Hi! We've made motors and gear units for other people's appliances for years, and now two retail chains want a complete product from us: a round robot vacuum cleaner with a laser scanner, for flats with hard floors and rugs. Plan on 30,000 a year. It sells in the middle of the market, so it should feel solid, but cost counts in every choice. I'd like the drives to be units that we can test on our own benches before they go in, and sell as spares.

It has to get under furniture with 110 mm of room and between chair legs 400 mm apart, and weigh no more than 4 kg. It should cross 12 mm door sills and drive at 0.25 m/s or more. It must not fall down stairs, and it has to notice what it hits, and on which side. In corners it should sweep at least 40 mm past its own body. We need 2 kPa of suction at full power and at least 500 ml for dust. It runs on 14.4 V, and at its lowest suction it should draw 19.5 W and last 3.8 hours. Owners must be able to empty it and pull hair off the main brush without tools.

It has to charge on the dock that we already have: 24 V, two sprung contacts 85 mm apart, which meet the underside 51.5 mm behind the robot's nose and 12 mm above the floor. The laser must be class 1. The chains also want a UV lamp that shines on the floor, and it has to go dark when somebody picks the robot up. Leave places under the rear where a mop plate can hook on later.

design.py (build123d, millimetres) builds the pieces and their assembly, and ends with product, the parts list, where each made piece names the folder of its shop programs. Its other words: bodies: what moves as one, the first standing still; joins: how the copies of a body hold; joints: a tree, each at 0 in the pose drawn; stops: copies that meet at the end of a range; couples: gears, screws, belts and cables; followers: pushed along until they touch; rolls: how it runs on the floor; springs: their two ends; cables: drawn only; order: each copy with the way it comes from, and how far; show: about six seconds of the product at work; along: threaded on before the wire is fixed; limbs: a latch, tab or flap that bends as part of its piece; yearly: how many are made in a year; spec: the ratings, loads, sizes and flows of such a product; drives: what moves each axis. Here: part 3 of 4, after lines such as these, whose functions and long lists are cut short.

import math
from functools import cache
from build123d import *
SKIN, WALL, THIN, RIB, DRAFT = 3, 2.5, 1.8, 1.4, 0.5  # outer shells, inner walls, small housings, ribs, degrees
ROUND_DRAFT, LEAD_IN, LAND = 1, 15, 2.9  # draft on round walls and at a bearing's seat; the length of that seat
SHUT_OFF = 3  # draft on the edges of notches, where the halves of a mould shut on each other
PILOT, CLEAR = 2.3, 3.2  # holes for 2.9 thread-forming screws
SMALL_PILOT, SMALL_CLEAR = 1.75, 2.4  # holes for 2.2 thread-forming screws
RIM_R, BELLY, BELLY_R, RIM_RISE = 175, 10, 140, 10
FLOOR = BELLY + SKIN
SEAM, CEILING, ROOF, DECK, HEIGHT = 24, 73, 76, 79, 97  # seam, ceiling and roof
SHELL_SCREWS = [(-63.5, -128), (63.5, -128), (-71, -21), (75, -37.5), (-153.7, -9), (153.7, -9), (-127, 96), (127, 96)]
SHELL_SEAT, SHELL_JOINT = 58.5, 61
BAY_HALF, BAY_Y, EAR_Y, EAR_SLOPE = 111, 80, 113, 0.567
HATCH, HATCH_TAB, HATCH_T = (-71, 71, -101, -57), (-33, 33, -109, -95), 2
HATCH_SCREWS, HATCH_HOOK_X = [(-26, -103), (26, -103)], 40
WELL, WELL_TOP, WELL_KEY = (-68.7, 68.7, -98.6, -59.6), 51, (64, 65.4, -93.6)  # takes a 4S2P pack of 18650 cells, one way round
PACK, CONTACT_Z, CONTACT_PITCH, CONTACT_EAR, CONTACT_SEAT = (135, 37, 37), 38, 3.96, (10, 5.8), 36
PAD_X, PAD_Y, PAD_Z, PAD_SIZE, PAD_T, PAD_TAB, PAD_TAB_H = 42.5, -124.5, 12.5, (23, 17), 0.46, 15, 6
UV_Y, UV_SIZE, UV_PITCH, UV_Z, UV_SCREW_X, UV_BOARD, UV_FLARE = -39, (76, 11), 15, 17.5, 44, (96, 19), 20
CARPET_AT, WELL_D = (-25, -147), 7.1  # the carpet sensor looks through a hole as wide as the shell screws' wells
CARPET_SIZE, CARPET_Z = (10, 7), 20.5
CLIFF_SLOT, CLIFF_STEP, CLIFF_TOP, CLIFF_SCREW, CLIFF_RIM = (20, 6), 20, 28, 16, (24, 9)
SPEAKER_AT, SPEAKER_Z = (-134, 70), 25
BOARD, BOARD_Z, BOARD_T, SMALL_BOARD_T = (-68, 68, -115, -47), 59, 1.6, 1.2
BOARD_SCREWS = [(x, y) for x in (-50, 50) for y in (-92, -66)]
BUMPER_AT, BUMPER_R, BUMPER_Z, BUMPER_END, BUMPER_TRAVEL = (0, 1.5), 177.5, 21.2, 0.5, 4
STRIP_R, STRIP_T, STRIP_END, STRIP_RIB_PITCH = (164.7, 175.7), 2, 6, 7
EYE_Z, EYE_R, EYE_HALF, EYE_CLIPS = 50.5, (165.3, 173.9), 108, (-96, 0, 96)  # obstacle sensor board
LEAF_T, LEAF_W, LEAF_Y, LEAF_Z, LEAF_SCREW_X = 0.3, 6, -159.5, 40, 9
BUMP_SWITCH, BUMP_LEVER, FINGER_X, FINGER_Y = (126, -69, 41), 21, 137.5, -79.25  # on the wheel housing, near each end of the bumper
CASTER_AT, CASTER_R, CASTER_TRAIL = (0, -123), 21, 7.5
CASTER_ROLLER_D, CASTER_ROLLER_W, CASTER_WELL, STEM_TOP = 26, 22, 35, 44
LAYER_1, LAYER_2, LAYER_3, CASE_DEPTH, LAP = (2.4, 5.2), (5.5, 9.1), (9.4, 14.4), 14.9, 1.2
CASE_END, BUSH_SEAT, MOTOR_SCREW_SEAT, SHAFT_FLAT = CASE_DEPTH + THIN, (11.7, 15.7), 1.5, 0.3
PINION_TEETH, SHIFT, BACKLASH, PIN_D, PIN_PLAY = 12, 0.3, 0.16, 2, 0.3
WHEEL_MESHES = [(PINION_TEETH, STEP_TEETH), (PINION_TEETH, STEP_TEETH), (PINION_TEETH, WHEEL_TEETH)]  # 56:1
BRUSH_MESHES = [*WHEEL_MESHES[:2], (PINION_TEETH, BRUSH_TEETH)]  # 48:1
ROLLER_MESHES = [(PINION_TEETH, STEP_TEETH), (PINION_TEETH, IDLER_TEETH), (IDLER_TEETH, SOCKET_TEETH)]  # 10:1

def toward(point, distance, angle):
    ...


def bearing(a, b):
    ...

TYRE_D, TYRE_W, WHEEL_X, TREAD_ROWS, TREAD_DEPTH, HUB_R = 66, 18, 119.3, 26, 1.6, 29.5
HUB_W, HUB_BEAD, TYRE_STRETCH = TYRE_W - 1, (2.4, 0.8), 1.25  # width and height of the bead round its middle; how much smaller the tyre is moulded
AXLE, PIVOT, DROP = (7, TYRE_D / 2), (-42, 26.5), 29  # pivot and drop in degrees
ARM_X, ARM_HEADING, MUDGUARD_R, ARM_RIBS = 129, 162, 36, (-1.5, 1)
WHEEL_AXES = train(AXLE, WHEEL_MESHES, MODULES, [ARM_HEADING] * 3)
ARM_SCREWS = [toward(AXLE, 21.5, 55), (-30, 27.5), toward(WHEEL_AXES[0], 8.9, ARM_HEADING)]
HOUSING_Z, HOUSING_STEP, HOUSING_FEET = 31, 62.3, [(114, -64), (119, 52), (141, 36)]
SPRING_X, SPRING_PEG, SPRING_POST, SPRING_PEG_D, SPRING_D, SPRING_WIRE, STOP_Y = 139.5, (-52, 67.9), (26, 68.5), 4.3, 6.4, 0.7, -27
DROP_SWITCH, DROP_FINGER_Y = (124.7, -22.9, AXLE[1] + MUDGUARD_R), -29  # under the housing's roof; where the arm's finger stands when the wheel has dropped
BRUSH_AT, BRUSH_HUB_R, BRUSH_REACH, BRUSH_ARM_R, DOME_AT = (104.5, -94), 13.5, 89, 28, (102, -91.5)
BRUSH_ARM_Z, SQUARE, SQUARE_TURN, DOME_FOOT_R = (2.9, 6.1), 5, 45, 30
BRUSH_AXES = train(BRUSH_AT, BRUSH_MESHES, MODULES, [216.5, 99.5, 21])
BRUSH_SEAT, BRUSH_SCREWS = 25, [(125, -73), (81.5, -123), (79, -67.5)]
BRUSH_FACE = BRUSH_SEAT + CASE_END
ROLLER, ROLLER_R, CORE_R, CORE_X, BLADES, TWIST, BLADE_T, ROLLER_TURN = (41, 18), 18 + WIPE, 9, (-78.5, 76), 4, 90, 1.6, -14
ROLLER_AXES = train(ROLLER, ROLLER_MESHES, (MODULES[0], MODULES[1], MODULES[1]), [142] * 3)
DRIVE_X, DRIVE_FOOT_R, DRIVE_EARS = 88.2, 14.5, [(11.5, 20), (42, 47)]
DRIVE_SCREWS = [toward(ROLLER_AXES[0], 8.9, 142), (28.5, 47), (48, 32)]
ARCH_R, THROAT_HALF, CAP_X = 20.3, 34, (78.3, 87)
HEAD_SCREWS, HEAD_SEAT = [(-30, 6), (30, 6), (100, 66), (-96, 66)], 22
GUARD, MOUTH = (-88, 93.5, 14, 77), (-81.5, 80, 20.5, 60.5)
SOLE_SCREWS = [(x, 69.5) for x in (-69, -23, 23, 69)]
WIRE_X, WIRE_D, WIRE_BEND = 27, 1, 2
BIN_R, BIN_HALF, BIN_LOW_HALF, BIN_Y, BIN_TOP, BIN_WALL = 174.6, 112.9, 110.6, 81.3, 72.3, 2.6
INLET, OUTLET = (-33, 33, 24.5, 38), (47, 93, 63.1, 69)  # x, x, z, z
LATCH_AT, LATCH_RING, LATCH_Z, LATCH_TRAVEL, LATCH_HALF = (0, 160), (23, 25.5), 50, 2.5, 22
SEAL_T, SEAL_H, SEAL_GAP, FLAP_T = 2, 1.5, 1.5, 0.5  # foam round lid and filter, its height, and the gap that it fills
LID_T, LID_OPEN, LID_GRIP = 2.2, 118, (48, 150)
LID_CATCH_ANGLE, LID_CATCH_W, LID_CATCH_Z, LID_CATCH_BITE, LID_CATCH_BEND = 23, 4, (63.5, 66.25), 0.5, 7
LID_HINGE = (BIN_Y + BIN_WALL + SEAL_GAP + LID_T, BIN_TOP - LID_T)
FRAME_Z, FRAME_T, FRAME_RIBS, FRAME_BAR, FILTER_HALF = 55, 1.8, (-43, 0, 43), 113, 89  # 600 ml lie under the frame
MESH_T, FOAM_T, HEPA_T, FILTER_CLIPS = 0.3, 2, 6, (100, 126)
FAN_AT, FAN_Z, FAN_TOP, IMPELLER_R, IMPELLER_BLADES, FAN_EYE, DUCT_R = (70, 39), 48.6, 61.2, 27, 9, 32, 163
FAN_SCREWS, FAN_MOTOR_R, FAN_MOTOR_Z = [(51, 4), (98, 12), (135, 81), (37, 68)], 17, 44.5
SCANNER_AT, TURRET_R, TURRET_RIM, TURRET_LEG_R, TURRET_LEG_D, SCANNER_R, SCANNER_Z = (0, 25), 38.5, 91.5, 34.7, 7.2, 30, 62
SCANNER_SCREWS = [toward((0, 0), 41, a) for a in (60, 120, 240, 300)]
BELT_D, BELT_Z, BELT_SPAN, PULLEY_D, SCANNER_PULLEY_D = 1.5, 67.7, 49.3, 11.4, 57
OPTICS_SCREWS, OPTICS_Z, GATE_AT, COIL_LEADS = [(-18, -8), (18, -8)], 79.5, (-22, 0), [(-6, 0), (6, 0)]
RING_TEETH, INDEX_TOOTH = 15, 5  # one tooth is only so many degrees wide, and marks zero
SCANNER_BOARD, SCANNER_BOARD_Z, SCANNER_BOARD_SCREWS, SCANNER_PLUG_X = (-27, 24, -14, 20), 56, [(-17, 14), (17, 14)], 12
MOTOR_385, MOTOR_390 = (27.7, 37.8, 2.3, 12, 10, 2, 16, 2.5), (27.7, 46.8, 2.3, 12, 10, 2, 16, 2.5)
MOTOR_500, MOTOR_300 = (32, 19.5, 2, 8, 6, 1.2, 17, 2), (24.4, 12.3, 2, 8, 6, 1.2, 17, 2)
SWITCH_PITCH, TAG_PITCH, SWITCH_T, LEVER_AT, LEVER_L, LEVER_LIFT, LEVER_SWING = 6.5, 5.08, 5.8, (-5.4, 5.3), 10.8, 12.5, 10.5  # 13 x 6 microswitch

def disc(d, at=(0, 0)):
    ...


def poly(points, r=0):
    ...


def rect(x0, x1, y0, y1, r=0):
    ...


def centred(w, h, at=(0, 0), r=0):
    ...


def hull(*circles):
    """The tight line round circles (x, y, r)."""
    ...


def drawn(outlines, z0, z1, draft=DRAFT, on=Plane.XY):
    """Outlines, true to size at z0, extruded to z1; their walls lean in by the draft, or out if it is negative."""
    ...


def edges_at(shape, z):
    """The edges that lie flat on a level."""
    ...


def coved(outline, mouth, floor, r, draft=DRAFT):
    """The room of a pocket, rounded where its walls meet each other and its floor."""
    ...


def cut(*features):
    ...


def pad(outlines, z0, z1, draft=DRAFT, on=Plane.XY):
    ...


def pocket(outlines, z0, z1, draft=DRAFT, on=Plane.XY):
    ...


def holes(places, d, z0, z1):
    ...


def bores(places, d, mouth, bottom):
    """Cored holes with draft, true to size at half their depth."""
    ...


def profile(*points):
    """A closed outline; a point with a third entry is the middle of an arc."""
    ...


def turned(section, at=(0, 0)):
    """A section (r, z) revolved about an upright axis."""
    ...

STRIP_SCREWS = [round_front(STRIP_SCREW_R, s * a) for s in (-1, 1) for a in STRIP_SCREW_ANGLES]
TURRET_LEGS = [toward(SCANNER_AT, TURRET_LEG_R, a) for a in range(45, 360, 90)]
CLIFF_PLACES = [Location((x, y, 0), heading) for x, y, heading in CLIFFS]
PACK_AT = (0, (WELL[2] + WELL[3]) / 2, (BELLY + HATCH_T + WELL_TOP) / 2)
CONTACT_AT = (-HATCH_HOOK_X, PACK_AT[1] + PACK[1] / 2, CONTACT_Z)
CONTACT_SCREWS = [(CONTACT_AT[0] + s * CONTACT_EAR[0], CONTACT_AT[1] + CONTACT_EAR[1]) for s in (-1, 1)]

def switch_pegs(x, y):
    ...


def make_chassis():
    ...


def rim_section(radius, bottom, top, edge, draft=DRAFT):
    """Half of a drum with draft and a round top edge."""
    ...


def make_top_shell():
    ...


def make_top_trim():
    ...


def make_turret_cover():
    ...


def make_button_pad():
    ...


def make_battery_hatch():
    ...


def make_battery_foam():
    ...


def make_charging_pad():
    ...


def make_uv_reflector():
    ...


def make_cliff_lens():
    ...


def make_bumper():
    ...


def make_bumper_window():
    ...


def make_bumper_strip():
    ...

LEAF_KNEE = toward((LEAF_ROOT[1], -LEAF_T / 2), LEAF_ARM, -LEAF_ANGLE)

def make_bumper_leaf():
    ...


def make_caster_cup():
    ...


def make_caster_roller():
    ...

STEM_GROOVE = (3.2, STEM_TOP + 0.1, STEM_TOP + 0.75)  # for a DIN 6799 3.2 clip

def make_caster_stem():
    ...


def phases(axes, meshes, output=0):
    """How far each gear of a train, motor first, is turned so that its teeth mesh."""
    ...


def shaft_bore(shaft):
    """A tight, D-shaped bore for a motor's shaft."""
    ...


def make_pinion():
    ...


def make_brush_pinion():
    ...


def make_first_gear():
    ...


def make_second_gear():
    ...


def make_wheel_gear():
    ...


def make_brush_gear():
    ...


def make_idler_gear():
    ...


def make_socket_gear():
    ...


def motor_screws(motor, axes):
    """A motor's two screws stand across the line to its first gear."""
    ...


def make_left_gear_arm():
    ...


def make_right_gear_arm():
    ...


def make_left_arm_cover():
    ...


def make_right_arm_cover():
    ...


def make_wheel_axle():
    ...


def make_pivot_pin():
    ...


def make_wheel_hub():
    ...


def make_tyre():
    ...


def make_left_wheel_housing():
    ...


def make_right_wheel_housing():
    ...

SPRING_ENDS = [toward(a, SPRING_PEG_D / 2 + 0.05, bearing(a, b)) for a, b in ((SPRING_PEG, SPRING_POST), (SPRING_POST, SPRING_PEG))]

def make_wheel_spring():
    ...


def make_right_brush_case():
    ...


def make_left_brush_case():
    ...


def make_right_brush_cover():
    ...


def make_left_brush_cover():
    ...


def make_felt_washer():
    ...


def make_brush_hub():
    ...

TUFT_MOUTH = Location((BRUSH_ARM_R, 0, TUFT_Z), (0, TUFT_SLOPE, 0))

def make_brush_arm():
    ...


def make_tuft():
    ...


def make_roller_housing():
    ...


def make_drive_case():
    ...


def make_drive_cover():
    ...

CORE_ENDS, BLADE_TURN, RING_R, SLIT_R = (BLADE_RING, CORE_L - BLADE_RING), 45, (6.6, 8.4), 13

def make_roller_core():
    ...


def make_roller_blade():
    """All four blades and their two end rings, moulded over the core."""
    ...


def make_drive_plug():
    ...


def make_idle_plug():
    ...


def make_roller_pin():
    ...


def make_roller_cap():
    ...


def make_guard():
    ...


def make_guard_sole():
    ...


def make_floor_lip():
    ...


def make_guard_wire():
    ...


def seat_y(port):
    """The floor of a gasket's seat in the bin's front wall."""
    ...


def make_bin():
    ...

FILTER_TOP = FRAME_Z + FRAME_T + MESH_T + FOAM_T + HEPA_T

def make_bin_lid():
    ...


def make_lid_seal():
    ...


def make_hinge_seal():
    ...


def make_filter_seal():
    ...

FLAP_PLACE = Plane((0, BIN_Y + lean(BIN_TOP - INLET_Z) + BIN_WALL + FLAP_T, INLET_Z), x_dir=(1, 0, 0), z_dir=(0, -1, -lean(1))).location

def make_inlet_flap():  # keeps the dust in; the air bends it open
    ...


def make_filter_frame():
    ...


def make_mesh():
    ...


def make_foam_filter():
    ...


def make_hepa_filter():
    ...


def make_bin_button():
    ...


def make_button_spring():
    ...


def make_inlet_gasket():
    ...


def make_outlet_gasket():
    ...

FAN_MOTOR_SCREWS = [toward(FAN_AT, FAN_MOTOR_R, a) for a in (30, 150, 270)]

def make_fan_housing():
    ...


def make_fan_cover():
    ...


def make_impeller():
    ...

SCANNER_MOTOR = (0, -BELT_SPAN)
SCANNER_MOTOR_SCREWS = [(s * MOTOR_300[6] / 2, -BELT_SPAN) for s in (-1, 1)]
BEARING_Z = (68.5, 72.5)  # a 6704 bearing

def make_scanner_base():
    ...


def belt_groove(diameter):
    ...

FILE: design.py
def make_scanner_rotor():
    low = BELT_Z - 2.2
    pitch = 360 / RING_TEETH
    ring_teeth = [(disc(45.6) - disc(43)) & poly([(0, 0), *(toward((0, 0), 30, k * pitch + a) for a in (0, pitch / 2 if k else INDEX_TOOTH))]) for k in range(RING_TEETH)]
    with BuildPart() as rotor:
        pad(disc(2 * SCANNER_R), ROOF, ROOF + THIN, ROUND_DRAFT)
        pad(disc(SCANNER_PULLEY_D + 1.9), ROOF, low, ROUND_DRAFT)
        pocket(disc(52.4), low, ROOF, ROUND_DRAFT)
        pad(disc(31), ROOF, BEARING_Z[0], ROUND_DRAFT)
        pad(ring_teeth, ROOF, 67.5)  # tooth ring for the angle
        pad(disc(56.75) - disc(54), ROOF + THIN, ROOF + 4.3, ROUND_DRAFT)
        pad([disc(5, at) for at in OPTICS_SCREWS], ROOF + THIN, OPTICS_Z), pad([disc(5, at) for at in OPTICS_SCREWS], ROOF, CEILING)
        holes([(0, 0)], 27.02, *BEARING_Z)
        pocket(disc(27.4), BEARING_Z[1] - LAND, BEARING_Z[0], -LEAD_IN)
        pocket(disc(25), BEARING_Z[1], ROOF, ROUND_DRAFT)
        holes([(0, 0)], 5, ROOF, OPTICS_Z), holes(COIL_LEADS, 1.6, ROOF, OPTICS_Z)  # the infrared link shines down the axis
        bores(OPTICS_SCREWS, SMALL_PILOT, OPTICS_Z, CEILING)
        cut(belt_groove(SCANNER_PULLEY_D))
    return rotor.part


def cap_windows():
    """The windows of laser and lens."""
    return drawn([rect(-17, -7, 20, 35), rect(4, 18, 20, 35)], ROOF + THIN, HEIGHT - 5.5, SHUT_OFF).solids()


def make_scanner_cap():
    low, top = ROOF + THIN, HEIGHT - 3
    with BuildPart() as cap:
        add(turned(rim_section(SCANNER_R, low, top, 2, ROUND_DRAFT)))
        cut(coved(disc(56.8), low, top - 1.5, 0.75, ROUND_DRAFT), *cap_windows())
    return cap.part


def make_motor_pulley():
    with BuildPart() as pulley:
        pad(disc(PULLEY_D + 1.4), BELT_Z - 1.9, BELT_Z + 1.9, 0)
        pad(disc(5), BELT_Z - 1.9, SCANNER_Z + 2.2, 0)
        cut(belt_groove(PULLEY_D))
        pocket(shaft_bore(MOTOR_300[2]), SCANNER_Z, 71, 0)
    return pulley.part


# ---------------------------------------------------------------- circuit boards, bare

def bare_board(outline, thickness, screws=(), d=SMALL_CLEAR):
    with BuildPart() as board:
        pad(outline, 0, thickness, 0)
        if screws:
            holes(screws, d, 0, thickness)
    return board.part


def make_main_board():
    return bare_board(rect(*BOARD, 3), BOARD_T, BOARD_SCREWS, CLEAR)


def make_scanner_board():
    return bare_board(rect(*SCANNER_BOARD, 3), SMALL_BOARD_T, SCANNER_BOARD_SCREWS)


def make_uv_board():
    return bare_board(centred(*UV_BOARD, r=2), SMALL_BOARD_T, [(s * UV_SCREW_X, 0) for s in (-1, 1)])


@cache
def make_cliff_board():
    return bare_board(rect(-12.5, CLIFF_SCREW + 3.4, -3.5, 3.5, 3), SMALL_BOARD_T, [(CLIFF_SCREW, 0)])


def make_obstacle_board():
    return bare_board((disc(2 * EYE_R[1], BUMPER_AT) - disc(2 * EYE_R[0], BUMPER_AT)) & rect(-EYE_HALF, EYE_HALF, -200, 0), SMALL_BOARD_T)


# ---------------------------------------------------------------- bought parts

def terminal_length(size):
    return 5 if size[1] > 30 else 2.5


@cache
def can_motor(size, encoder=False):
    d, length, shaft, _, boss, boss_h, pitch, thread = size
    cap = min(5.5, length / 5)
    with BuildPart() as motor:
        pad(disc(d), 0, cap - length, 0)
        fillet(motor.edges().group_by(Axis.Z)[-1], 0.9)
        pad(disc(d - 1), cap - length, -length, 0)
        pad(disc(boss), 0, boss_h, 0), pad(disc(boss), -length, -length - 1.5, 0)
        pad([centred(0.4, 2.7, (s * d / 3, 0)) for s in (-1, 1)], -length, -length - terminal_length(size), 0)  # terminals
        if encoder:
            pad(disc(d - 3), -length - 2.5, -length - 3.7, 0)  # Hall board
        holes([(0, 0)], shaft + 0.04, -length - 4 if encoder else -3, boss_h)
        holes([(s * pitch / 2, 0) for s in (-1, 1)], thread, -3, 0)
    return motor.part


@cache
def motor_shaft(size, encoder=False):
    with BuildPart() as shaft:
        pad(disc(size[2]), -size[1] - 5 if encoder else -2.9, size[3], 0)
        chamfer(shaft.edges().group_by(Axis.Z)[-1], 0.2)
        pocket(rect(size[2] / 2 - SHAFT_FLAT, 3, -3, 3), size[5] + 0.1, size[3], 0)
        if encoder:
            pad(disc(13), -size[1] - 5, -size[1] - 7.5, 0)  # magnet disc
    return shaft.part

def make_fan_stator():
    ears = [(x - FAN_AT[0], y - FAN_AT[1]) for x, y in FAN_MOTOR_SCREWS]
    with BuildPart() as stator:
        pad(hull(*((*at, 3.2) for at in ears)), FAN_MOTOR_Z, FAN_MOTOR_Z - 1, 0)
        pad(centred(20, 20, r=2), FAN_MOTOR_Z - 1, FAN_MOTOR_Z - 2.6, 0)  # driver board
        pad(disc(7), FAN_MOTOR_Z, 54.6, 0)  # tube with two ball bearings
        pad(disc(8) + [Rot(0, 0, a) * centred(16.4, 3) for a in (0, 60, 120)], 49.6, 54, 0)
        holes([(0, 0)], 2.04, FAN_MOTOR_Z, 55)
        holes(ears, SMALL_CLEAR, 40, FAN_MOTOR_Z)
    return stator.part


def make_fan_rotor():
    with BuildPart() as rotor:
        pad(disc(20), 49, 56, 0)
        fillet(edges_at(rotor.part, 56), 0.8)
        holes([(0, 0)], 17.4, 49, 54.7)
        pad(disc(2), 55, FAN_MOTOR_Z + 0.1, 0)
    return rotor.part


@cache
def make_switch_case():
    with BuildPart() as case:
        pad(rect(-6.4, 6.4, -1.5, 5, 0.4), 0, SWITCH_T, 0)
        pad([rect(x - 0.25, x + 0.25, -5, -1.5) for x in (-TAG_PITCH, 0, TAG_PITCH)], SWITCH_T / 2 - 0.6, SWITCH_T / 2 + 0.6, 0)
        pocket([*switch_pegs(0, 0)], 0, SWITCH_T, 0)
        pocket(disc(1.3, LEVER_AT), 1.25, SWITCH_T - 1.25, 0)
    return case.part


@cache
def make_switch_lever(length):
    with BuildPart() as lever:
        pad(Pos(*LEVER_AT) * Rot(0, 0, LEVER_LIFT) * (disc(1.2) + rect(0, length, -0.15, 0.15)), 1.3, SWITCH_T - 1.3, 0)
    return lever.part


def make_battery():
    with BuildPart() as pack:
        pad(centred(*PACK[1:], r=9), -PACK[0] / 2, PACK[0] / 2, 0, Plane.YZ)
        pocket(rect(WELL_KEY[0] - 2, PACK[0], -PACK[1], WELL_KEY[2] - PACK_AT[1] + 1.2), -PACK[2], PACK[2], 0)  # notch for the well's key
        pad(rect(-PACK[0] / 2, 15 - PACK[0] / 2, -7, 7), -PACK[2] / 2, -PACK[2] / 2 - 0.4, 0)  # pull tab, folded flat
    return pack.part


def make_battery_contact():
    with BuildPart() as block:
        pad(rect(-5.9, 5.9, 1.5, 5.6), -4, 4, 0)
        ears = [(s * CONTACT_EAR[0], CONTACT_EAR[1]) for s in (-1, 1)]
        pad(hull(*((*at, 2.5) for at in ears)) - rect(-5.9, 5.9, 5.6, 10), CONTACT_SEAT - CONTACT_Z, CONTACT_SEAT - CONTACT_Z + 2, 0)
        holes(ears, SMALL_CLEAR, -4, 4)
        for k in (-1, 0, 1):
            pad(profile((1.5, -3), (0, 0, "arc"), (1.5, 3)), k * CONTACT_PITCH - 1.2, k * CONTACT_PITCH + 1.2, 0, Plane.YZ)
    return block.part


def make_speaker():
    with BuildPart() as speaker:
        add(turned(poly([(0, -3.9), (6.75, -3.9), (6.75, -2), (11.2, -2), (11.7, 0), (14, 0), (14, 1.1), (12, 1.1), (12, 0.7), (5, -0.6), (2, 0.3), (0, 0.3)])))
    return speaker.part


def make_carpet_sensor():
    with BuildPart() as sensor:
        pad(disc(CARPET_SIZE[0]), 0, CARPET_SIZE[1], 0)
        chamfer(sensor.edges().group_by(Axis.Z)[0], 0.4)
        pad(rect(-5, 5, -4, 8, 1), CARPET_SIZE[1], CARPET_SIZE[1] + 2, 0)  # its driver board
    return sensor.part


def make_optics():
    with BuildPart() as optics:
        pad(disc(46), 0, 1, 0)
        pad(rect(-17.5, 17.5, 0, 12, 1), 1, 11.5, 0)
        pad([disc(6, (-12, 6.5)), disc(9, (11, 6.5))], -12, -22, 0, Plane.XZ)  # laser and lens
        pad(rect(2, 20, -1.2, 0), 1, 12, 0)  # line sensor board
        pad(disc(3), 0, -2.5, 0)  # emitter of the infrared link
        holes(OPTICS_SCREWS, SMALL_CLEAR, 0, 1)
    return optics.part


def make_light_gate():
    with BuildPart() as gate:
        pad(centred(6.8, 5), 0, 6.5, 0)
        pad(centred(5, 3), 0, -2, 0)
        pocket(centred(2.8, 6, (-0.1, 0)), 2.5, 6.5, 0)
    return gate.part


def make_belt():
    pulleys = [(0, 0, SCANNER_PULLEY_D / 2), (*SCANNER_MOTOR, PULLEY_D / 2)]
    path = hull(*pulleys).outer_wire()
    with BuildPart() as belt:
        with BuildSketch(Plane(path @ 0, z_dir=path % 0)):
            Circle(BELT_D / 2)
        sweep(path=path)
    return belt.part


@cache
def ring(bore, outside, width):
    with BuildPart() as part:
        pad(disc(outside) - disc(bore), 0, width, 0)
    return part.part


@cache
def dowel(d, length):
    with BuildPart() as pin:
        pad(disc(d), 0, length, 0)
        chamfer(pin.edges().filter_by(GeomType.CIRCLE), d / 10)
    return pin.part


def make_e_clip():
    with BuildPart() as clip:
        pad(disc(7) - disc(STEM_GROOVE[0]) - poly([(0, -1.35), (5, -1.9), (5, 1.9), (0, 1.35)]), 0, 0.6, 0)
    return clip.part


@cache
def screw(d, length, head, height, pointed=True, sunk=False):
    """Cross-recessed screw, pan or countersunk head."""
    tip = [(d / 10, -length), (d / 2, 0.8 * d - length)] if pointed else [(d * 0.38, -length), (d / 2, 0.12 * d - length)]
    top = [(d / 2, (d - head) / 2), (head / 2, 0)] if sunk else [(d / 2, 0), (head / 2, 0), (head / 2, height * 0.55), (head * 0.33, height)]
    with BuildPart() as part:
        add(turned(poly([(0, -length), *tip, *top, (0, height)])))
        pocket(centred(head * 0.55, d / 5) + centred(d / 5, head * 0.55), height, height - d * 0.35, 0)
    return part.part


def tapping(d, length):
    return screw(d, length, *{2.2: (4.2, 1.83), 2.9: (5.5, 2.41)}[d])


# ---------------------------------------------------------------- where the pieces go

SIDES = (1, -1)  # left, right
DOWNWARD = Rot(180, 0, 0)


def on_arm(side, at=(0, 0), depth=0, turn=0, way=1, face=ARM_X):
    return Plane((side * (face + depth), *at), x_dir=(0, *toward((0, 0), 1, turn)), z_dir=(side * way, 0, 0)).location


def on_drive(_, at=(0, 0), depth=0, turn=0, way=1):
    return on_arm(-1, at, depth, turn, way, DRIVE_X)


def on_brush(side, at=(0, 0), depth=0, turn=0, way=1):
    x, y = toward((0, 0), 1, turn)
    return Plane((side * at[0], at[1], BRUSH_FACE - depth), x_dir=(side * x, y, 0), z_dir=(0, 0, -way)).location


def across(x, at, turn=0, way=1):
    """A piece's axis along x, through the point (y, z)."""
    return on_arm(1, at, 0, turn, way, x)


# The five gear trains: how a piece is placed, side, axes, how far each gear is turned, motor
WHEEL_TRAINS = [(on_arm, s, WHEEL_AXES, phases(WHEEL_AXES, WHEEL_MESHES), MOTOR_385) for s in SIDES]
BRUSH_TRAINS = [(on_brush, s, BRUSH_AXES, phases(BRUSH_AXES, BRUSH_MESHES, SQUARE_TURN), MOTOR_500) for s in SIDES]
ROLLER_TRAINS = [(on_drive, -1, ROLLER_AXES, phases(ROLLER_AXES, ROLLER_MESHES, ROLLER_TURN), MOTOR_390)]
TRAINS = WHEEL_TRAINS + BRUSH_TRAINS + ROLLER_TRAINS


def gear_places(trains, stage, depth=0):
    return [on(side, axes[stage], depth, turns[stage]) for on, side, axes, turns, _ in trains]


def motor_places(trains):
    return [on(side, axes[0], 0, motor_screws(motor, axes)[1]) for on, side, axes, _, motor in trains]


def motor_screw_places(trains):
    return [on(side, at, MOTOR_SCREW_SEAT) for on, side, axes, _, motor in trains for at in motor_screws(motor, axes)[0]]


def gasket_place(port):
    return Pos((port[0] + port[1]) / 2, seat_y(port), (port[2] + port[3]) / 2) * Rot(90, 0, 0)


def switch_places(x, y, z):
    """A left and a right switch on the level z, with their levers ahead and their tips outward."""
    return [Pos(x, y, z + SWITCH_T) * DOWNWARD, Pos(-x, y, z) * Rot(0, 0, 180)]


BRUSH_PLACES = [Location((s * BRUSH_AT[0], BRUSH_AT[1], 0), -90) for s in SIDES]
BRUSH_ARM_PLACES = [place * Rot(0, 0, a) for place in BRUSH_PLACES for a in (0, 120, 240)]
BUMP_PLACES, DROP_PLACES = switch_places(*BUMP_SWITCH), switch_places(*DROP_SWITCH[:2], DROP_SWITCH[2] - SWITCH_T)
CASTER_AXLE = (CASTER_AT[1] - CASTER_TRAIL, CASTER_ROLLER_D / 2)
SCANNER, FAN = Pos(*SCANNER_AT), Pos(*FAN_AT)
SCANNER_MOTOR_PLACE = SCANNER * Pos(*SCANNER_MOTOR, SCANNER_Z)

if __name__ == "__main__":
    long_screw, short_screw = tapping(2.9, 13), tapping(2.9, 9.5)
    long_small_screw, small_screw = tapping(2.2, 9.5), tapping(2.2, 6.5)
    sunk_screw, m2_screw = screw(2.2, 9.5, 3.8, 0, sunk=True), screw(2, 4, 4, 1.6, pointed=False)
    assembly = Compound(children=[
        make_chassis(),  # Chassis-1
        make_top_shell(),  # Top shell-1
        make_top_trim(),  # Top trim-1
        make_button_pad(),  # Button pad-1
        *[Pos(*at, SHELL_SEAT) * DOWNWARD * long_screw for at in SHELL_SCREWS],  # Shell screw
        Pos(*PACK_AT) * make_battery(),  # Battery-1
        *[Pos(0, PACK_AT[1], z) * make_battery_foam() for z in (BELLY + HATCH_T, WELL_TOP - 1.5)],  # Battery foam
        Pos(*CONTACT_AT) * make_battery_contact(),  # Battery contact-1
        *[Pos(*at, CONTACT_SEAT + 2) * tapping(2.2, 8) for at in CONTACT_SCREWS],  # Contact screw
        make_battery_hatch(),  # Battery hatch-1
        *[Pos(*at, BELLY + 0.8) * DOWNWARD * tapping(2.2, 8) for at in HATCH_SCREWS],  # Hatch screw
        *[Pos(s * PAD_X, PAD_Y, PAD_Z) * make_charging_pad() for s in SIDES],  # Charging pad
        Pos(0, 0, BOARD_Z) * make_main_board(),  # Main board-1
        *[Pos(*at, BOARD_Z + BOARD_T) * tapping(2.9, 8) for at in BOARD_SCREWS],  # Board screw
        Pos(0, UV_Y) * make_uv_reflector(),  # UV reflector-1
        Pos(0, UV_Y, UV_Z + SMALL_BOARD_T) * DOWNWARD * make_uv_board(),  # UV board-1
        *[Pos(s * UV_SCREW_X, UV_Y, UV_Z + SMALL_BOARD_T) * small_screw for s in SIDES],  # UV screw
        *[place * Rot(0, 0, a) * make_cliff_lens() for place in CLIFF_PLACES for a in (0, 180)],  # Cliff lens
        *[place * Pos(0, 0, CLIFF_TOP + SMALL_BOARD_T) * DOWNWARD * make_cliff_board() for place in CLIFF_PLACES],  # Cliff board
        *[place * Pos(CLIFF_SCREW, 0, CLIFF_TOP + SMALL_BOARD_T) * small_screw for place in CLIFF_PLACES],  # Cliff screw
        Pos(*CARPET_AT, CARPET_Z) * make_carpet_sensor(),  # Carpet sensor-1
        Pos(*SPEAKER_AT, SPEAKER_Z) * make_speaker(),  # Speaker-1

        make_bumper(),  # Bumper-1
        make_bumper_window(),  # Bumper window-1
        make_bumper_strip(),  # Bumper strip-1
        *[Pos(*at, BUMPER_Z - STRIP_T + 0.7) * DOWNWARD * small_screw for at in STRIP_SCREWS],  # Strip screw
        Pos(0, 0, EYE_Z) * make_obstacle_board(),  # Obstacle board-1
        *[Pos(0, LEAF_Y, LEAF_Z) * Rot(0, a, 0) * make_bumper_leaf() for a in (0, 180)],  # Bumper leaf
        *[Pos(s * LEAF_SCREW_X, LEAF_Y - LEAF_T, LEAF_Z) * Rot(90, 0, 0) * tapping(2.2, 5) for s in SIDES],  # Leaf screw
        *[place * make_switch_case() for place in BUMP_PLACES],  # Bump switch
        *[place * make_switch_lever(BUMP_LEVER) for place in BUMP_PLACES],  # Bump lever

        Pos(*CASTER_AT) * make_caster_cup(),  # Caster cup-1
        Pos(*CASTER_AT) * make_caster_stem(),  # Caster stem-1
        Pos(*CASTER_AT, STEM_GROOVE[1]) * make_e_clip(),  # Caster clip-1
        across(0, CASTER_AXLE) * make_caster_roller(),  # Caster roller-1
        across(-15, CASTER_AXLE) * dowel(3, 30),  # Caster axle-1

        *[place * can_motor(MOTOR_385, True) for place in motor_places(WHEEL_TRAINS)],  # Wheel motor
        *[place * motor_shaft(MOTOR_385, True) for place in gear_places(WHEEL_TRAINS, 0)],  # Wheel motor shaft
        *[place * can_motor(MOTOR_500) for place in motor_places(BRUSH_TRAINS)],  # Brush motor
        *[place * motor_shaft(MOTOR_500) for place in gear_places(BRUSH_TRAINS, 0)],  # Brush motor shaft
        *[place * can_motor(MOTOR_390) for place in motor_places(ROLLER_TRAINS)],  # Roller motor
        *[place * motor_shaft(MOTOR_390) for place in gear_places(ROLLER_TRAINS, 0)],  # Roller motor shaft
        *[place * screw(2.5, 4, 5, 2.1, pointed=False) for place in motor_screw_places(WHEEL_TRAINS + ROLLER_TRAINS)],  # Motor screw
        *[place * m2_screw for place in motor_screw_places(BRUSH_TRAINS)],  # Brush motor screw
        *[place * make_pinion() for place in gear_places(WHEEL_TRAINS + ROLLER_TRAINS, 0)],  # Pinion
        *[place * make_brush_pinion() for place in gear_places(BRUSH_TRAINS, 0)],  # Brush pinion
        *[place * make_first_gear() for place in gear_places(TRAINS, 1)],  # First gear
        *[place * make_second_gear() for place in gear_places(WHEEL_TRAINS + BRUSH_TRAINS, 2)],  # Second gear
        *[place * dowel(PIN_D, 16) for stage in (1, 2) for place in gear_places(TRAINS, stage, 0.05)],  # Gear pin

        on_arm(1) * make_left_gear_arm(),  # Left gear arm-1
        on_arm(-1) * make_right_gear_arm(),  # Right gear arm-1
        on_arm(1) * make_left_arm_cover(),  # Left arm cover-1
        on_arm(-1) * make_right_arm_cover(),  # Right arm cover-1
        *[on_arm(s, at, CASE_END) * sunk_screw for s in SIDES for at in ARM_SCREWS],  # Arm screw
        *[on_arm(s, AXLE, depth) * ring(4, 8, 4) for s in SIDES for depth in (-2.5, BUSH_SEAT[0])],  # Axle bush
        *[on_arm(s, AXLE) * make_wheel_gear() for s in SIDES],  # Wheel gear
        *[on_arm(s, AXLE) * make_wheel_axle() for s in SIDES],  # Wheel axle
        *[across(s * (WHEEL_X - HUB_W / 2), AXLE, way=s) * make_wheel_hub() for s in SIDES],  # Wheel hub
        *[across(s * WHEEL_X, AXLE, way=-1) * make_tyre() for s in SIDES],  # Tyre
        *[on_arm(s, PIVOT) * make_pivot_pin() for s in SIDES],  # Pivot pin
        make_left_wheel_housing(),  # Left wheel housing-1
        Rot(0, 0, 180) * make_right_wheel_housing(),  # Right wheel housing-1
        *[Pos(s * x, y, HOUSING_Z + 2) * short_screw for s in SIDES for x, y in HOUSING_FEET],  # Housing screw
        *[Pos(s * SPRING_X, *SPRING_ENDS[0]) * Rot(bearing(*SPRING_ENDS) - 90, 0, 0) * make_wheel_spring() for s in SIDES],  # Wheel spring
        *[place * make_switch_case() for place in DROP_PLACES],  # Drop switch
        *[place * make_switch_lever(LEVER_L) for place in DROP_PLACES],  # Drop lever

        on_brush(1) * make_left_brush_case(),  # Left brush case-1
        on_brush(-1) * make_right_brush_case(),  # Right brush case-1
        on_brush(1) * make_left_brush_cover(),  # Left brush cover-1
        on_brush(-1) * make_right_brush_cover(),  # Right brush cover-1
        *[on_brush(s, at, CASE_DEPTH - LAP - 1.6, way=-1) * tapping(2.9, 12) for s in SIDES for at in BRUSH_SCREWS],  # Brush drive screw
        *[place * make_brush_gear() for place in gear_places(BRUSH_TRAINS, 3)],  # Brush gear
        *[place * Pos(0, 0, 10) * make_felt_washer() for place in BRUSH_PLACES],  # Felt washer
        *[place * make_brush_hub() for place in BRUSH_PLACES],  # Brush hub
        *[place * Pos(0, 0, 4.8) * DOWNWARD * small_screw for place in BRUSH_PLACES],  # Hub screw
        *[place * make_brush_arm() for place in BRUSH_ARM_PLACES],  # Brush arm
        *[place * make_tuft() for place in BRUSH_ARM_PLACES],  # Bristle tuft

        make_roller_housing(),  # Roller housing-1
        *[Pos(*at, HEAD_SEAT + 2) * short_screw for at in HEAD_SCREWS],  # Head screw
        on_drive(-1) * make_drive_case(),  # Drive case-1
        on_drive(-1) * make_drive_cover(),  # Drive cover-1
        *[on_drive(-1, at, CASE_END) * sunk_screw for at in DRIVE_SCREWS],  # Drive screw
        *[on_drive(-1, at, THIN) * long_small_screw for at in DRIVE_EARS],  # Ear screw
        *[place * make_idler_gear() for place in gear_places(ROLLER_TRAINS, 2)],  # Idler gear
        *[place * make_socket_gear() for place in gear_places(ROLLER_TRAINS, 3)],  # Socket gear
        on_drive(-1, ROLLER) * ring(10, 12.9, 5),  # Socket bearing inner-1
        on_drive(-1, ROLLER) * ring(13.3, 19, 5),  # Socket bearing outer-1
        on_drive(-1, ROLLER, BUSH_SEAT[0]) * ring(4, 8, 4),  # Socket bush-1
        across(CORE_X[0], ROLLER, ROLLER_TURN) * make_roller_core(),  # Roller core-1
        across(CORE_X[0], ROLLER, ROLLER_TURN - BLADE_TURN) * make_roller_blade(),  # Roller blade-1
        across(CORE_X[0], ROLLER, ROLLER_TURN, -1) * make_drive_plug(),  # Drive plug-1
        across(CORE_X[1], ROLLER, ROLLER_TURN) * make_idle_plug(),  # Idle plug-1
        across(CORE_X[1], ROLLER) * make_roller_pin(),  # Roller pin-1
        across(CAP_X[0], ROLLER) * make_roller_cap(),  # Roller cap-1
        across(CAP_X[0], ROLLER) * ring(3, 6, 6),  # Cap bush-1
        make_guard(),  # Guard-1
        make_guard_sole(),  # Guard sole-1
        Pos(MOUTH[0] + 0.3, 0) * make_floor_lip(),  # Floor lip-1
        *[Pos(s * WIRE_X, 0) * make_guard_wire() for s in SIDES],  # Guard wire
        *[Pos(*at, 8) * DOWNWARD * small_screw for at in SOLE_SCREWS],  # Sole screw

        make_bin(),  # Bin-1
        make_bin_lid(),  # Bin lid-1
        *[across(s * (BIN_HALF - 12.2), LID_HINGE, way=s) * dowel(PIN_D, 12) for s in SIDES],  # Lid pin
        Pos(0, 0, BIN_TOP - LID_T + 0.1) * make_lid_seal(),  # Lid seal-1
        Pos(0, 0, BIN_TOP - LID_T + 0.1) * make_hinge_seal(),  # Hinge seal-1
        FLAP_PLACE * make_inlet_flap(),  # Inlet flap-1
        make_filter_frame(),  # Filter frame-1
        Pos(0, 0, FRAME_Z + (FRAME_T - SEAL_H) / 2) * make_filter_seal(),  # Filter seal-1
        Pos(0, 0, FRAME_Z + FRAME_T) * make_mesh(),  # Mesh-1
        Pos(0, 0, FRAME_Z + FRAME_T + MESH_T) * make_foam_filter(),  # Foam filter-1
        Pos(0, 0, FILTER_TOP - HEPA_T) * make_hepa_filter(),  # HEPA filter-1
        make_bin_button(),  # Bin button-1
        Pos(*LATCH_AT, LATCH_RING[1]) * make_button_spring(),  # Button spring-1
        Pos(*LATCH_AT, LATCH_RING[0] - 0.8) * ring(2.7, 9, 0.8),  # Button washer-1
        Pos(*LATCH_AT, LATCH_RING[0] - 0.8) * DOWNWARD * long_small_screw,  # Button screw-1
        gasket_place(INLET) * make_inlet_gasket(),  # Inlet gasket-1
        gasket_place(OUTLET) * make_outlet_gasket(),  # Outlet gasket-1

        make_fan_housing(),  # Fan housing-1
        make_fan_cover(),  # Fan cover-1
        *[Pos(*at, FAN_TOP - 2) * DOWNWARD * long_screw for at in FAN_SCREWS],  # Fan screw
        FAN * make_fan_stator(),  # Fan stator-1
        FAN * make_fan_rotor(),  # Fan rotor-1
        FAN * make_impeller(),  # Impeller-1
        *[Pos(*at, FAN_MOTOR_Z - 1) * DOWNWARD * tapping(2.2, 5) for at in FAN_MOTOR_SCREWS],  # Fan motor screw

        SCANNER * make_scanner_base(),  # Scanner base-1
        *[SCANNER * Pos(*at, SCANNER_Z) * DOWNWARD * short_screw for at in SCANNER_SCREWS],  # Scanner screw
        SCANNER * Pos(0, 0, SCANNER_BOARD_Z - SMALL_BOARD_T) * make_scanner_board(),  # Scanner board-1
        *[SCANNER * Pos(*at, SCANNER_BOARD_Z - SMALL_BOARD_T) * DOWNWARD * small_screw for at in SCANNER_BOARD_SCREWS],  # Scanner board screw
        SCANNER * Pos(0, 0, BEARING_Z[0]) * ring(20, 23.3, 4),  # Scanner bearing inner-1
        SCANNER * Pos(0, 0, BEARING_Z[0]) * ring(23.7, 27, 4),  # Scanner bearing outer-1
        SCANNER * make_scanner_rotor(),  # Scanner rotor-1
        SCANNER * make_scanner_cap(),  # Scanner cap-1
        SCANNER * Pos(0, 0, OPTICS_Z) * make_optics(),  # Optics-1
        *[SCANNER * Pos(*at, OPTICS_Z + 1) * small_screw for at in OPTICS_SCREWS],  # Optics screw
        *[SCANNER * Pos(0, 0, z) * ring(5, 19, 1.4) for z in (BEARING_Z[1], ROOF - 1.4)],  # Coil
        SCANNER * Pos(*GATE_AT, SCANNER_Z + 2) * make_light_gate(),  # Light gate-1
        SCANNER_MOTOR_PLACE * can_motor(MOTOR_300),  # Scanner motor-1
        SCANNER_MOTOR_PLACE * motor_shaft(MOTOR_300),  # Scanner motor shaft-1
        *[SCANNER * Pos(*at, SCANNER_Z + 2) * m2_screw for at in SCANNER_MOTOR_SCREWS],  # Scanner motor screw
        SCANNER * Pos(*SCANNER_MOTOR) * make_motor_pulley(),  # Motor pulley-1
        SCANNER * Pos(0, 0, BELT_Z) * make_belt(),  # Belt-1
        SCANNER * make_turret_cover(),  # Turret cover-1
        *[Pos(*at, CEILING) * DOWNWARD * long_screw for at in TURRET_LEGS],  # Turret screw
    ])


# ---------------------------------------------------------------- the product

BLACK, GLOSS, BLUE, WHITE, RUBBER, SMOKED = "#1f1f20 plastic", "#0e0e0f plastic", "#2fb0e4 plastic", "white plastic", "black rubber", "#101314 clear"
UP, DOWN, AHEAD, BEHIND, LEFT, RIGHT = [0, 0, 1], [0, 0, -1], [0, -1, 0], [0, 1, 0], [1, 0, 0], [-1, 0, 0]
HANDS = [(1, "left", 1), (2, "right", -1)]  # number of the copy, name, side


def made(material, finish, *names, **words):
    return {name: {"folder": name.lower().replace(" ", "_"), "material": material, "finish": finish, **words} for name in names}


def bought(what, *names, **words):
    return {name: {"bought": what, **words} for name in names}


def motor(what, name, size, grams, shaft_grams):
    threads = [{"male": False, "d": size[7], "pitch": {2.5: 0.45, 2: 0.4}[size[7]], "from": [s * size[6] / 2, 0, 0], "to": [s * size[6] / 2, 0, -3]} for s in SIDES]
    return bought(what, name, material="steel", finish="zinc steel", grams=grams, threads=threads) | bought(what, name + " shaft", material="steel", finish="steel", grams=shaft_grams)


def microswitch(what, name):
    return bought(what, name + " switch", material="PBT", finish=BLACK, grams=0.45) | bought(what, name + " lever", material="stainless steel", finish="stainless steel", grams=0.1)


def copies(name, first, last=None):
    return [f"{name}-{k}" for k in (range(first, last + 1) if last else range(1, first + 1))]


def each(number, *names):
    return [f"{name}-{number}" for name in names]


def share(name, number, count):
    """The copies of a piece that go to the left (1) or right (2) side, or to the third place."""
    return copies(name, (number - 1) * count + 1, number * count)


def xyz(place):
    return [round(v, 2) for v in place.position]


def hinge(name, on, at, axis, **words):
    return {"name": name, "type": "hinge", "on": on, "moves": name, "at": list(at), "axis": list(axis), **words}


def put(names, way=None, travel=60, **words):
    return {"put": [names] if isinstance(names, str) else list(names), **({"from": list(way), "travel": travel} if way else {}), **words}


def group(name, *steps):
    return {"group": name, "steps": list(steps)}


def gearing(name, on, train, meshes, gears, axis):
    """Hinges and couples of a gear train's motor and two middle gears; gears are its four copies, motor first."""
    shafts = [f"{name} {k}" for k in ("rotor", "first gear", "second gear")] + [name]
    hinges = [hinge(shafts[k], on, xyz(gear_places([train], k, LAYER_2[0])[0]), axis) for k in range(3)]
    couples = [{"follows": shafts[k], "drive": shafts[k + 1], "ratio": -meshes[k][1] / meshes[k][0], "between": gears[k:k + 2]} for k in (2, 1, 0)]
    return {shafts[k]: [gears[k]] for k in range(3)}, hinges, couples


GEARINGS = [
    *(gearing(f"{hand} wheel", f"{hand} arm", WHEEL_TRAINS[k - 1], WHEEL_MESHES, each(k, "Pinion", "First gear", "Second gear", "Wheel gear"), LEFT) for k, hand, _ in HANDS),
    *(gearing(f"{hand} brush", "body", BRUSH_TRAINS[k - 1], BRUSH_MESHES, [f"Brush pinion-{k}", *each(k + 2, "First gear", "Second gear"), f"Brush gear-{k}"], [0, 0, -s]) for k, hand, s in HANDS),
    gearing("roller", "body", ROLLER_TRAINS[0], ROLLER_MESHES, ["Pinion-3", "First gear-5", "Idler gear-1", "Socket gear-1"], LEFT)]

BODIES = {
    "body": ["Chassis-1"],
    "bumper": [*each(1, "Bumper", "Bumper window", "Bumper strip", "Obstacle board"), *copies("Strip screw", len(STRIP_SCREWS))],
    "caster": each(1, "Caster cup", "Caster stem", "Caster clip", "Caster axle"),
    "caster roller": ["Caster roller-1"],
    "roller": each(1, "Roller core", "Roller blade", "Drive plug", "Idle plug", "Roller pin", "Socket gear", "Socket bearing inner"),
    "bin": [*each(1, "Bin", "Filter frame", "Mesh", "Foam filter", "HEPA filter", "Filter seal", "Inlet flap", "Inlet gasket", "Outlet gasket", "Button spring"), *copies("Lid pin", 2)],
    "bin lid": each(1, "Bin lid", "Lid seal", "Hinge seal"),
    "bin button": each(1, "Bin button", "Button washer", "Button screw"),
    "fan": each(1, "Fan rotor", "Impeller"),
    "scanner": [*each(1, "Scanner rotor", "Scanner cap", "Optics", "Scanner bearing outer"), "Coil-2", *copies("Optics screw", 2)],
    "scanner rotor": each(1, "Scanner motor shaft", "Motor pulley")}
for bodies, _, _ in GEARINGS:
    BODIES |= bodies
BODIES["roller rotor"] += ["Roller motor shaft-1"]

JOINTS = [
    {"name": "bumper", "type": "slide", "on": "body", "moves": "bumper", "at": [0, -RIM_R, LEAF_Z], "axis": BEHIND, "range": [0, BUMPER_TRAVEL]},  # it also swings and sways, so that a hit to one side or flank works that side's switch
    hinge("caster", "body", (*CASTER_AT, CASTER_WELL + 4), UP),
    hinge("caster roller", "caster", (0, *CASTER_AXLE), LEFT),
    hinge("roller", "body", (-DRIVE_X - 2.5, *ROLLER), LEFT),  # turns as the wheels do, and so sweeps back on to the lip
    {"name": "bin button", "type": "slide", "on": "bin", "moves": "bin button", "at": [*LATCH_AT, LATCH_Z], "axis": DOWN, "range": [0, LATCH_TRAVEL]},
    {"name": "bin", "type": "slide", "on": "body", "moves": "bin", "at": [0, EAR_Y, SEAM], "axis": BEHIND, "range": [0, 110], "comes_out": True, "after": {"bin button": LATCH_TRAVEL}},
    hinge("bin lid", "bin", (0, *LID_HINGE), LEFT, range=[0, LID_OPEN], after={"bin button": LATCH_TRAVEL, "bin": 110, "lid catch": LID_CATCH_BEND}),
    hinge("fan", "body", (*FAN_AT, FAN_Z), DOWN),  # clockwise from above, as the scroll opens
    hinge("scanner", "body", (*SCANNER_AT, BELT_Z), UP),
    hinge("scanner rotor", "body", xyz(SCANNER_MOTOR_PLACE), UP)]

JOINS = [
    ["Button pad-1", "Top shell-1", "glue"],  # its two pegs are heat-staked
    ["Top trim-1", "Top shell-1", "glue"], ["Bumper window-1", "Bumper-1", "glue"], ["Obstacle board-1", "Bumper-1", "glue"],
    ["Battery foam-1", "Battery hatch-1", "glue"], ["Battery foam-2", "Chassis-1", "glue"], ["Speaker-1", "Chassis-1", "glue"], ["Carpet sensor-1", "Chassis-1", "glue"],
    *([lens, "Chassis-1", "glue"] for lens in copies("Cliff lens", 6)),
    ["Caster stem-1", "Caster cup-1", "press"], ["Caster axle-1", "Caster cup-1", "snap"],
    ["Pinion-3", "Roller motor shaft-1", "press"], *([f"Gear pin-{k}", "Drive case-1", "press"] for k in (5, 10)),
    ["Socket bearing outer-1", "Drive case-1", "glue"], ["Socket bearing inner-1", "Socket gear-1", "press"], ["Socket bush-1", "Drive cover-1", "press"],
    ["Roller blade-1", "Roller core-1", "overmould"], ["Drive plug-1", "Roller core-1", "glue"], ["Idle plug-1", "Roller core-1", "glue"], ["Roller pin-1", "Idle plug-1", "press"], ["Cap bush-1", "Roller cap-1", "press"],
    ["Guard-1", "Chassis-1", "snap"], ["Inlet gasket-1", "Bin-1", "glue"], ["Outlet gasket-1", "Bin-1", "glue"], ["Mesh-1", "Filter frame-1", "glue"], ["HEPA filter-1", "Filter frame-1", "snap"],
    ["Lid seal-1", "Bin lid-1", "glue"], ["Hinge seal-1", "Bin lid-1", "glue"], ["Filter seal-1", "Filter frame-1", "glue"], ["Inlet flap-1", "Bin-1", "glue"],
    ["Impeller-1", "Fan rotor-1", "glue"], ["Motor pulley-1", "Scanner motor shaft-1", "press"], ["Scanner cap-1", "Scanner rotor-1", "glue"],
    ["Scanner bearing inner-1", "Scanner base-1", "glue"], ["Scanner bearing outer-1", "Scanner rotor-1", "glue"],
    ["Coil-1", "Scanner base-1", "glue"], ["Coil-2", "Scanner rotor-1", "glue"], ["Light gate-1", "Scanner base-1", "glue"]]

STOPS = [{"joint": "bumper", "at": at, "between": ["Bumper strip-1", "Chassis-1"]} for at in (0, BUMPER_TRAVEL)]
STOPS += [{"joint": "bin button", "at": 0, "between": ["Button washer-1", "Bin-1"]}, {"joint": "bin button", "at": LATCH_TRAVEL, "between": ["Bin button-1", "Bin-1"]}]
STOPS += [{"joint": "bin lid", "at": 0, "between": ["Bin lid-1", "Filter frame-1"]}, {"joint": "bin lid", "at": LID_OPEN, "between": ["Bin lid-1", "Bin-1"]}]
SPRINGS = [{"copy": "Button spring-1", "from": ["bin", [*LATCH_AT, LATCH_RING[1]]], "to": ["bin button", [*LATCH_AT, LATCH_Z]]}]
FOLLOWERS, DRIVES, MODULE_STEPS, FITTING_STEPS = [], [], [], []

for k, hand, s in HANDS:
    arm, cover, housing, case, lid = (f"{hand.title()} {name}-1" for name in ("gear arm", "arm cover", "wheel housing", "brush case", "brush cover"))
    out, inward = [s, 0, 0], [-s, 0, 0]
    arm_pins, brush_pins = [f"Gear pin-{k + n}" for n in (0, 5)], [f"Gear pin-{k + n}" for n in (2, 7)]
    inner_bush, outer_bush = share("Axle bush", k, 2)
    BODIES[f"{hand} arm"] = [arm, cover, f"Wheel motor-{k}", inner_bush, outer_bush, *arm_pins, *share("Arm screw", k, 3), *share("Motor screw", k, 2)]
    BODIES[f"{hand} wheel"] = each(k, "Wheel axle", "Wheel gear", "Wheel hub", "Tyre")
    BODIES[f"{hand} brush"] = [*each(k, "Brush gear", "Brush hub", "Hub screw"), *share("Brush arm", k, 3), *share("Bristle tuft", k, 3)]
    BODIES[f"{hand} wheel rotor"] += [f"Wheel motor shaft-{k}"]
    BODIES[f"{hand} brush rotor"] += [f"Brush motor shaft-{k}"]
    BODIES |= {f"{hand} bump lever": [f"Bump lever-{k}"], f"{hand} drop lever": [f"Drop lever-{k}"]}
    JOINTS += [
        hinge(f"{hand} arm", "body", xyz(on_arm(s, PIVOT, CASE_END / 2)), RIGHT, range=[0, DROP], lifted=True, holds_by="load"),
        hinge(f"{hand} wheel", f"{hand} arm", xyz(on_arm(s, AXLE)), LEFT),
        hinge(f"{hand} brush", "body", xyz(on_brush(s, BRUSH_AT, CASE_END)), [0, 0, -s]),
        hinge(f"{hand} bump lever", "body", xyz(BUMP_PLACES[k - 1] * Pos(*LEVER_AT, SWITCH_T / 2)), [0, 0, s], range=[0, LEVER_SWING]),
        hinge(f"{hand} drop lever", "body", xyz(DROP_PLACES[k - 1] * Pos(*LEVER_AT, SWITCH_T / 2)), [0, 0, s], range=[0, LEVER_SWING])]
    JOINS += [
        *([part, arm, "press"] for part in (inner_bush, *arm_pins)), [outer_bush, cover, "press"], [f"Pinion-{k}", f"Wheel motor shaft-{k}", "press"],
        *([part, f"Wheel axle-{k}", "press"] for part in each(k, "Wheel gear", "Wheel hub")), [f"Tyre-{k}", f"Wheel hub-{k}", "press"],
        [f"Charging pad-{k}", "Chassis-1", "press"],  # its tabs are then twisted over inside
        *([switch, housing, "glue"] for switch in each(k, "Bump switch", "Drop switch")),  # their pegs are heat-staked
        *([pin, case, "press"] for pin in brush_pins), [f"Brush pinion-{k}", f"Brush motor shaft-{k}", "press"], [f"Felt washer-{k}", "Chassis-1", "glue"],
        *([part, f"Brush hub-{k}", "snap"] for part in share("Brush arm", k, 3)),
        *([tuft, part, "overmould"] for tuft, part in zip(share("Bristle tuft", k, 3), share("Brush arm", k, 3))),
        [f"Guard wire-{k}", "Guard-1", "glue"], [f"Lid pin-{k}", "Bin-1", "glue"]]
    STOPS += [{"joint": f"{hand} arm", "at": 0, "between": [arm, housing]}, {"joint": f"{hand} arm", "at": DROP, "between": [cover, housing]}]
    SPRINGS += [{"copy": f"Wheel spring-{k}", "from": [f"{hand} arm", [s * SPRING_X, *SPRING_ENDS[0]]], "to": ["body", [s * SPRING_X, *SPRING_ENDS[1]]]},
                {"copy": f"Bumper leaf-{k}", "from": ["body", [s * LEAF_SCREW_X, LEAF_Y, LEAF_Z]], "to": ["bumper", [s * LEAF_KNEE[0], LEAF_Y + LEAF_KNEE[1], LEAF_Z]]}]
    FOLLOWERS += [{"joint": f"{hand} bump lever", "between": [f"Bump lever-{k}", "Bumper-1"], "toward": -1},
                  {"joint": f"{hand} drop lever", "between": [f"Drop lever-{k}", arm], "toward": -1}]
    DRIVES += [{"joint": f"{hand} wheel", "by": each(k, "Wheel motor", "Wheel motor shaft"), "rated": 0.3, "peak": 0.6, "speed": 480},
               {"joint": f"{hand} brush", "by": each(k, "Brush motor", "Brush motor shaft"), "rated": 0.04, "peak": 0.15, "speed": 750}]
    MODULE_STEPS += [
        group(f"{hand} wheel motor", put(each(k, "Wheel motor", "Wheel motor shaft")), put(f"Pinion-{k}", out, 20)),
        group(f"{hand} axle", put(f"Wheel gear-{k}"), put(f"Wheel axle-{k}", out, 40)),
        group(f"{hand} arm cover", put(cover), put(outer_bush, inward, 20)),
        group(f"{hand} tyre", put(f"Wheel hub-{k}"), put(f"Tyre-{k}", inward, 25)),
        group(f"{hand} wheel module", put(arm), put(inner_bush, inward, 30), put(arm_pins, out, 25), put(f"@{hand} wheel motor", inward, 40), put(share("Motor screw", k, 2), out, 25),
              put(f"First gear-{k}", out, 25), put(f"Second gear-{k}", out, 25), put(f"@{hand} axle", out, 40), put(f"@{hand} arm cover", out, 20),
              put(share("Arm screw", k, 3), out, 20), put(f"@{hand} tyre", inward, 70)),
        group(f"{hand} wheel housing", put(housing), put(each(k, "Drop switch", "Drop lever"), DOWN, 45), put(each(k, "Bump switch", "Bump lever"), UP, 35)),
        group(f"{hand} brush drive", put(case), put(brush_pins, DOWN, 25), put(each(k, "Brush motor", "Brush motor shaft"), UP, 20), put(share("Brush motor screw", k, 2), DOWN, 25),
              put(f"Brush pinion-{k}", DOWN, 25), put(f"First gear-{k + 2}", DOWN, 25), put(f"Second gear-{k + 2}", DOWN, 25), put(f"Brush gear-{k}", DOWN, 25), put(lid, DOWN, 30)),
        *(group(f"brush arm {n}", put(f"Bristle tuft-{n}"), put(f"Brush arm-{n}", -(BRUSH_ARM_PLACES[n - 1] * TUFT_MOUTH).x_axis.direction, 10))  # moulded over the tuft's root
          for n in range(3 * k - 2, 3 * k + 1)),
        group(f"{hand} side brush", put(f"Brush hub-{k}"), *(put(f"@brush arm {n}", DOWN, 10) for n in range(3 * k - 2, 3 * k + 1)))]
    FITTING_STEPS += [
        put(f"@{hand} brush drive", UP, 70), put(share("Brush drive screw", k, 3), UP), put(f"@{hand} wheel module", UP, 80), put(f"Pivot pin-{k}", out, 50),
        put(f"@{hand} wheel housing", UP), put(share("Housing screw", k, 3), UP), put(f"Wheel spring-{k}", UP, 20)]

ORDER = [
    *MODULE_STEPS,
    group("caster", put("Caster cup-1"), put("Caster stem-1", DOWN, 45)),
    group("caster wheel", put("Caster roller-1"), put("Caster axle-1", LEFT, 35)),
    group("roller motor", put(each(1, "Roller motor", "Roller motor shaft")), put("Pinion-3", RIGHT, 20)),
    group("drive cover", put("Drive cover-1"), put("Socket bush-1", LEFT, 20)),
    group("roller drive", put("Drive case-1"), put(["Gear pin-5", "Gear pin-10"], RIGHT, 25), put(each(1, "Socket bearing inner", "Socket bearing outer"), LEFT, 20),
          put("@roller motor", LEFT, 20), put(share("Motor screw", 3, 2), RIGHT, 25), put("Socket gear-1", RIGHT, 25), put("First gear-5", RIGHT, 25), put("Idler gear-1", RIGHT, 25),
          put("@drive cover", RIGHT, 20), put(copies("Drive screw", 3), RIGHT, 20)),
    group("brush head", put("Roller housing-1"), put("@roller drive", RIGHT, 60), put(copies("Ear screw", 2), RIGHT, 30)),
    group("roller cap", put("Roller cap-1"), put("Cap bush-1", RIGHT, 15)),
    group("roller", put("Roller core-1"), put("Roller blade-1", in_place="poured"),
          put("Drive plug-1", RIGHT, 20), put("Idle plug-1", LEFT, 20), put("Roller pin-1", LEFT, 20), put("@roller cap", LEFT, 20)),
    group("guard", put("Guard-1"), put(copies("Guard wire", 2), DOWN, 15), put("Floor lip-1", DOWN, 15), put("Guard sole-1", DOWN, 15), put(copies("Sole screw", 4), DOWN, 15)),
    group("fan rotor", put(each(1, "Fan stator", "Fan rotor"))),
    group("fan", put("Fan housing-1"), put("@fan rotor", DOWN, 20), put(copies("Fan motor screw", 3), DOWN, 15), put("Impeller-1", UP, 20), put("Fan cover-1", UP, 10)),
    group("scanner head", put("Scanner rotor-1"), put("Coil-2", DOWN, 15), put("Optics-1", UP, 20), put(copies("Optics screw", 2), UP, 20), put("Scanner cap-1", UP, 25)),
    group("scanner", put("Scanner base-1"), put(each(1, "Scanner motor", "Scanner motor shaft"), DOWN, 20), put(copies("Scanner motor screw", 2), UP, 15), put("Motor pulley-1", UP, 15),
          put("Light gate-1", UP, 15), put("Coil-1", UP, 10), put(each(1, "Scanner bearing inner", "Scanner bearing outer"), UP, 15), put("@scanner head", UP, 20), put("Belt-1", in_place="wound"),
          put("Scanner board-1", DOWN, 20), put(copies("Scanner board screw", 2), DOWN, 20)),
    group("top", put("Top shell-1"), put("Top trim-1", UP, 15), put("Button pad-1", DOWN), put("Turret cover-1", UP, 20), put(copies("Turret screw", 4), DOWN),
          put("@scanner", DOWN, 80), put(copies("Scanner screw", 4), DOWN), put("@fan", DOWN), put(copies("Fan screw", 4), DOWN)),
    group("bumper", put("Bumper-1"), put("Bumper window-1", AHEAD, 30), put("Obstacle board-1", BEHIND, 200)),
    group("hatch", put("Battery hatch-1"), put("Battery foam-1", UP, 10)),
    group("lid", put("Bin lid-1"), put("Lid seal-1", UP, 10), put("Hinge seal-1", AHEAD, 10)),
    group("filter", put("Filter frame-1"), put("Filter seal-1", DOWN, 10), *(put(layer, UP, 15) for layer in each(1, "Mesh", "Foam filter", "HEPA filter"))),
    group("bin", put("Bin-1"), put(each(1, "Inlet gasket", "Outlet gasket"), AHEAD, 10), put("Button spring-1", UP), put("Bin button-1", UP), put("Button washer-1", DOWN, 20),
          put("Button screw-1", DOWN, 30), put("Inlet flap-1", UP), put("@filter", UP, 30), put("@lid", UP, 20), put("Lid pin-1", LEFT, 20), put("Lid pin-2", RIGHT, 20)),
    put("Chassis-1"), put(copies("Charging pad", 2), DOWN, 20), put("UV reflector-1", UP), put("UV board-1", UP), put(copies("UV screw", 2), UP),
    put(copies("Cliff lens", 6), UP), put(copies("Cliff board", 3), UP), put(copies("Cliff screw", 3), UP), put(each(1, "Carpet sensor", "Speaker", "Battery contact"), UP), put(copies("Contact screw", 2), UP),
    put("@caster", DOWN, 50), put("Caster clip-1", RIGHT, 10), put("@caster wheel", DOWN, 30), put("@brush head", UP, 70), put(copies("Head screw", 4), UP),
    *FITTING_STEPS,
    put("Main board-1", UP, 20), put(copies("Board screw", 4), UP, 20),
    put("@bin", BEHIND, 110),  # the bin goes in before the top shell, which rides over its sprung hook
    put("@top", UP, 70), put(copies("Shell screw", len(SHELL_SCREWS)), DOWN, 80),  # fan and scanner are plugged in while it stands 70 above its place
    put(copies("Bumper leaf", 2), AHEAD, 20), put(copies("Leaf screw", 2), AHEAD, 20), put("@bumper", AHEAD, 200),  # its lead hangs out of the shell's notch, and is plugged in 40 before its place
    put("Bumper strip-1", DOWN, 30), put(copies("Strip screw", len(STRIP_SCREWS)), DOWN, 30),
    put("Battery foam-2", DOWN), put("Battery-1", DOWN), put("@hatch", DOWN, 20, turn={"at": [0, HATCH[3] - 0.3, BELLY], "axis": LEFT, "angle": 10}), put(copies("Hatch screw", 2), DOWN, 20),
    put("@roller", path=[[6, 0, 0], [0, 0, -45]]), put("@guard", DOWN, 40, turn={"at": [0, GUARD[2], FLOOR], "axis": RIGHT, "angle": 25}),
    put(copies("Felt washer", 2), DOWN, 20), put("@left side brush", DOWN, 20), put("@right side brush", DOWN, 20), put(copies("Hub screw", 2), DOWN, 20)]

PLUG_Z = BOARD_Z + BOARD_T + 2.4
RED, GREY = "red rubber", "dark grey rubber"
CORES = [(1.3, RED), (0, RUBBER), (-1.3, GREY)]  # supply, return and signals of a flat lead, and how far aside each lies
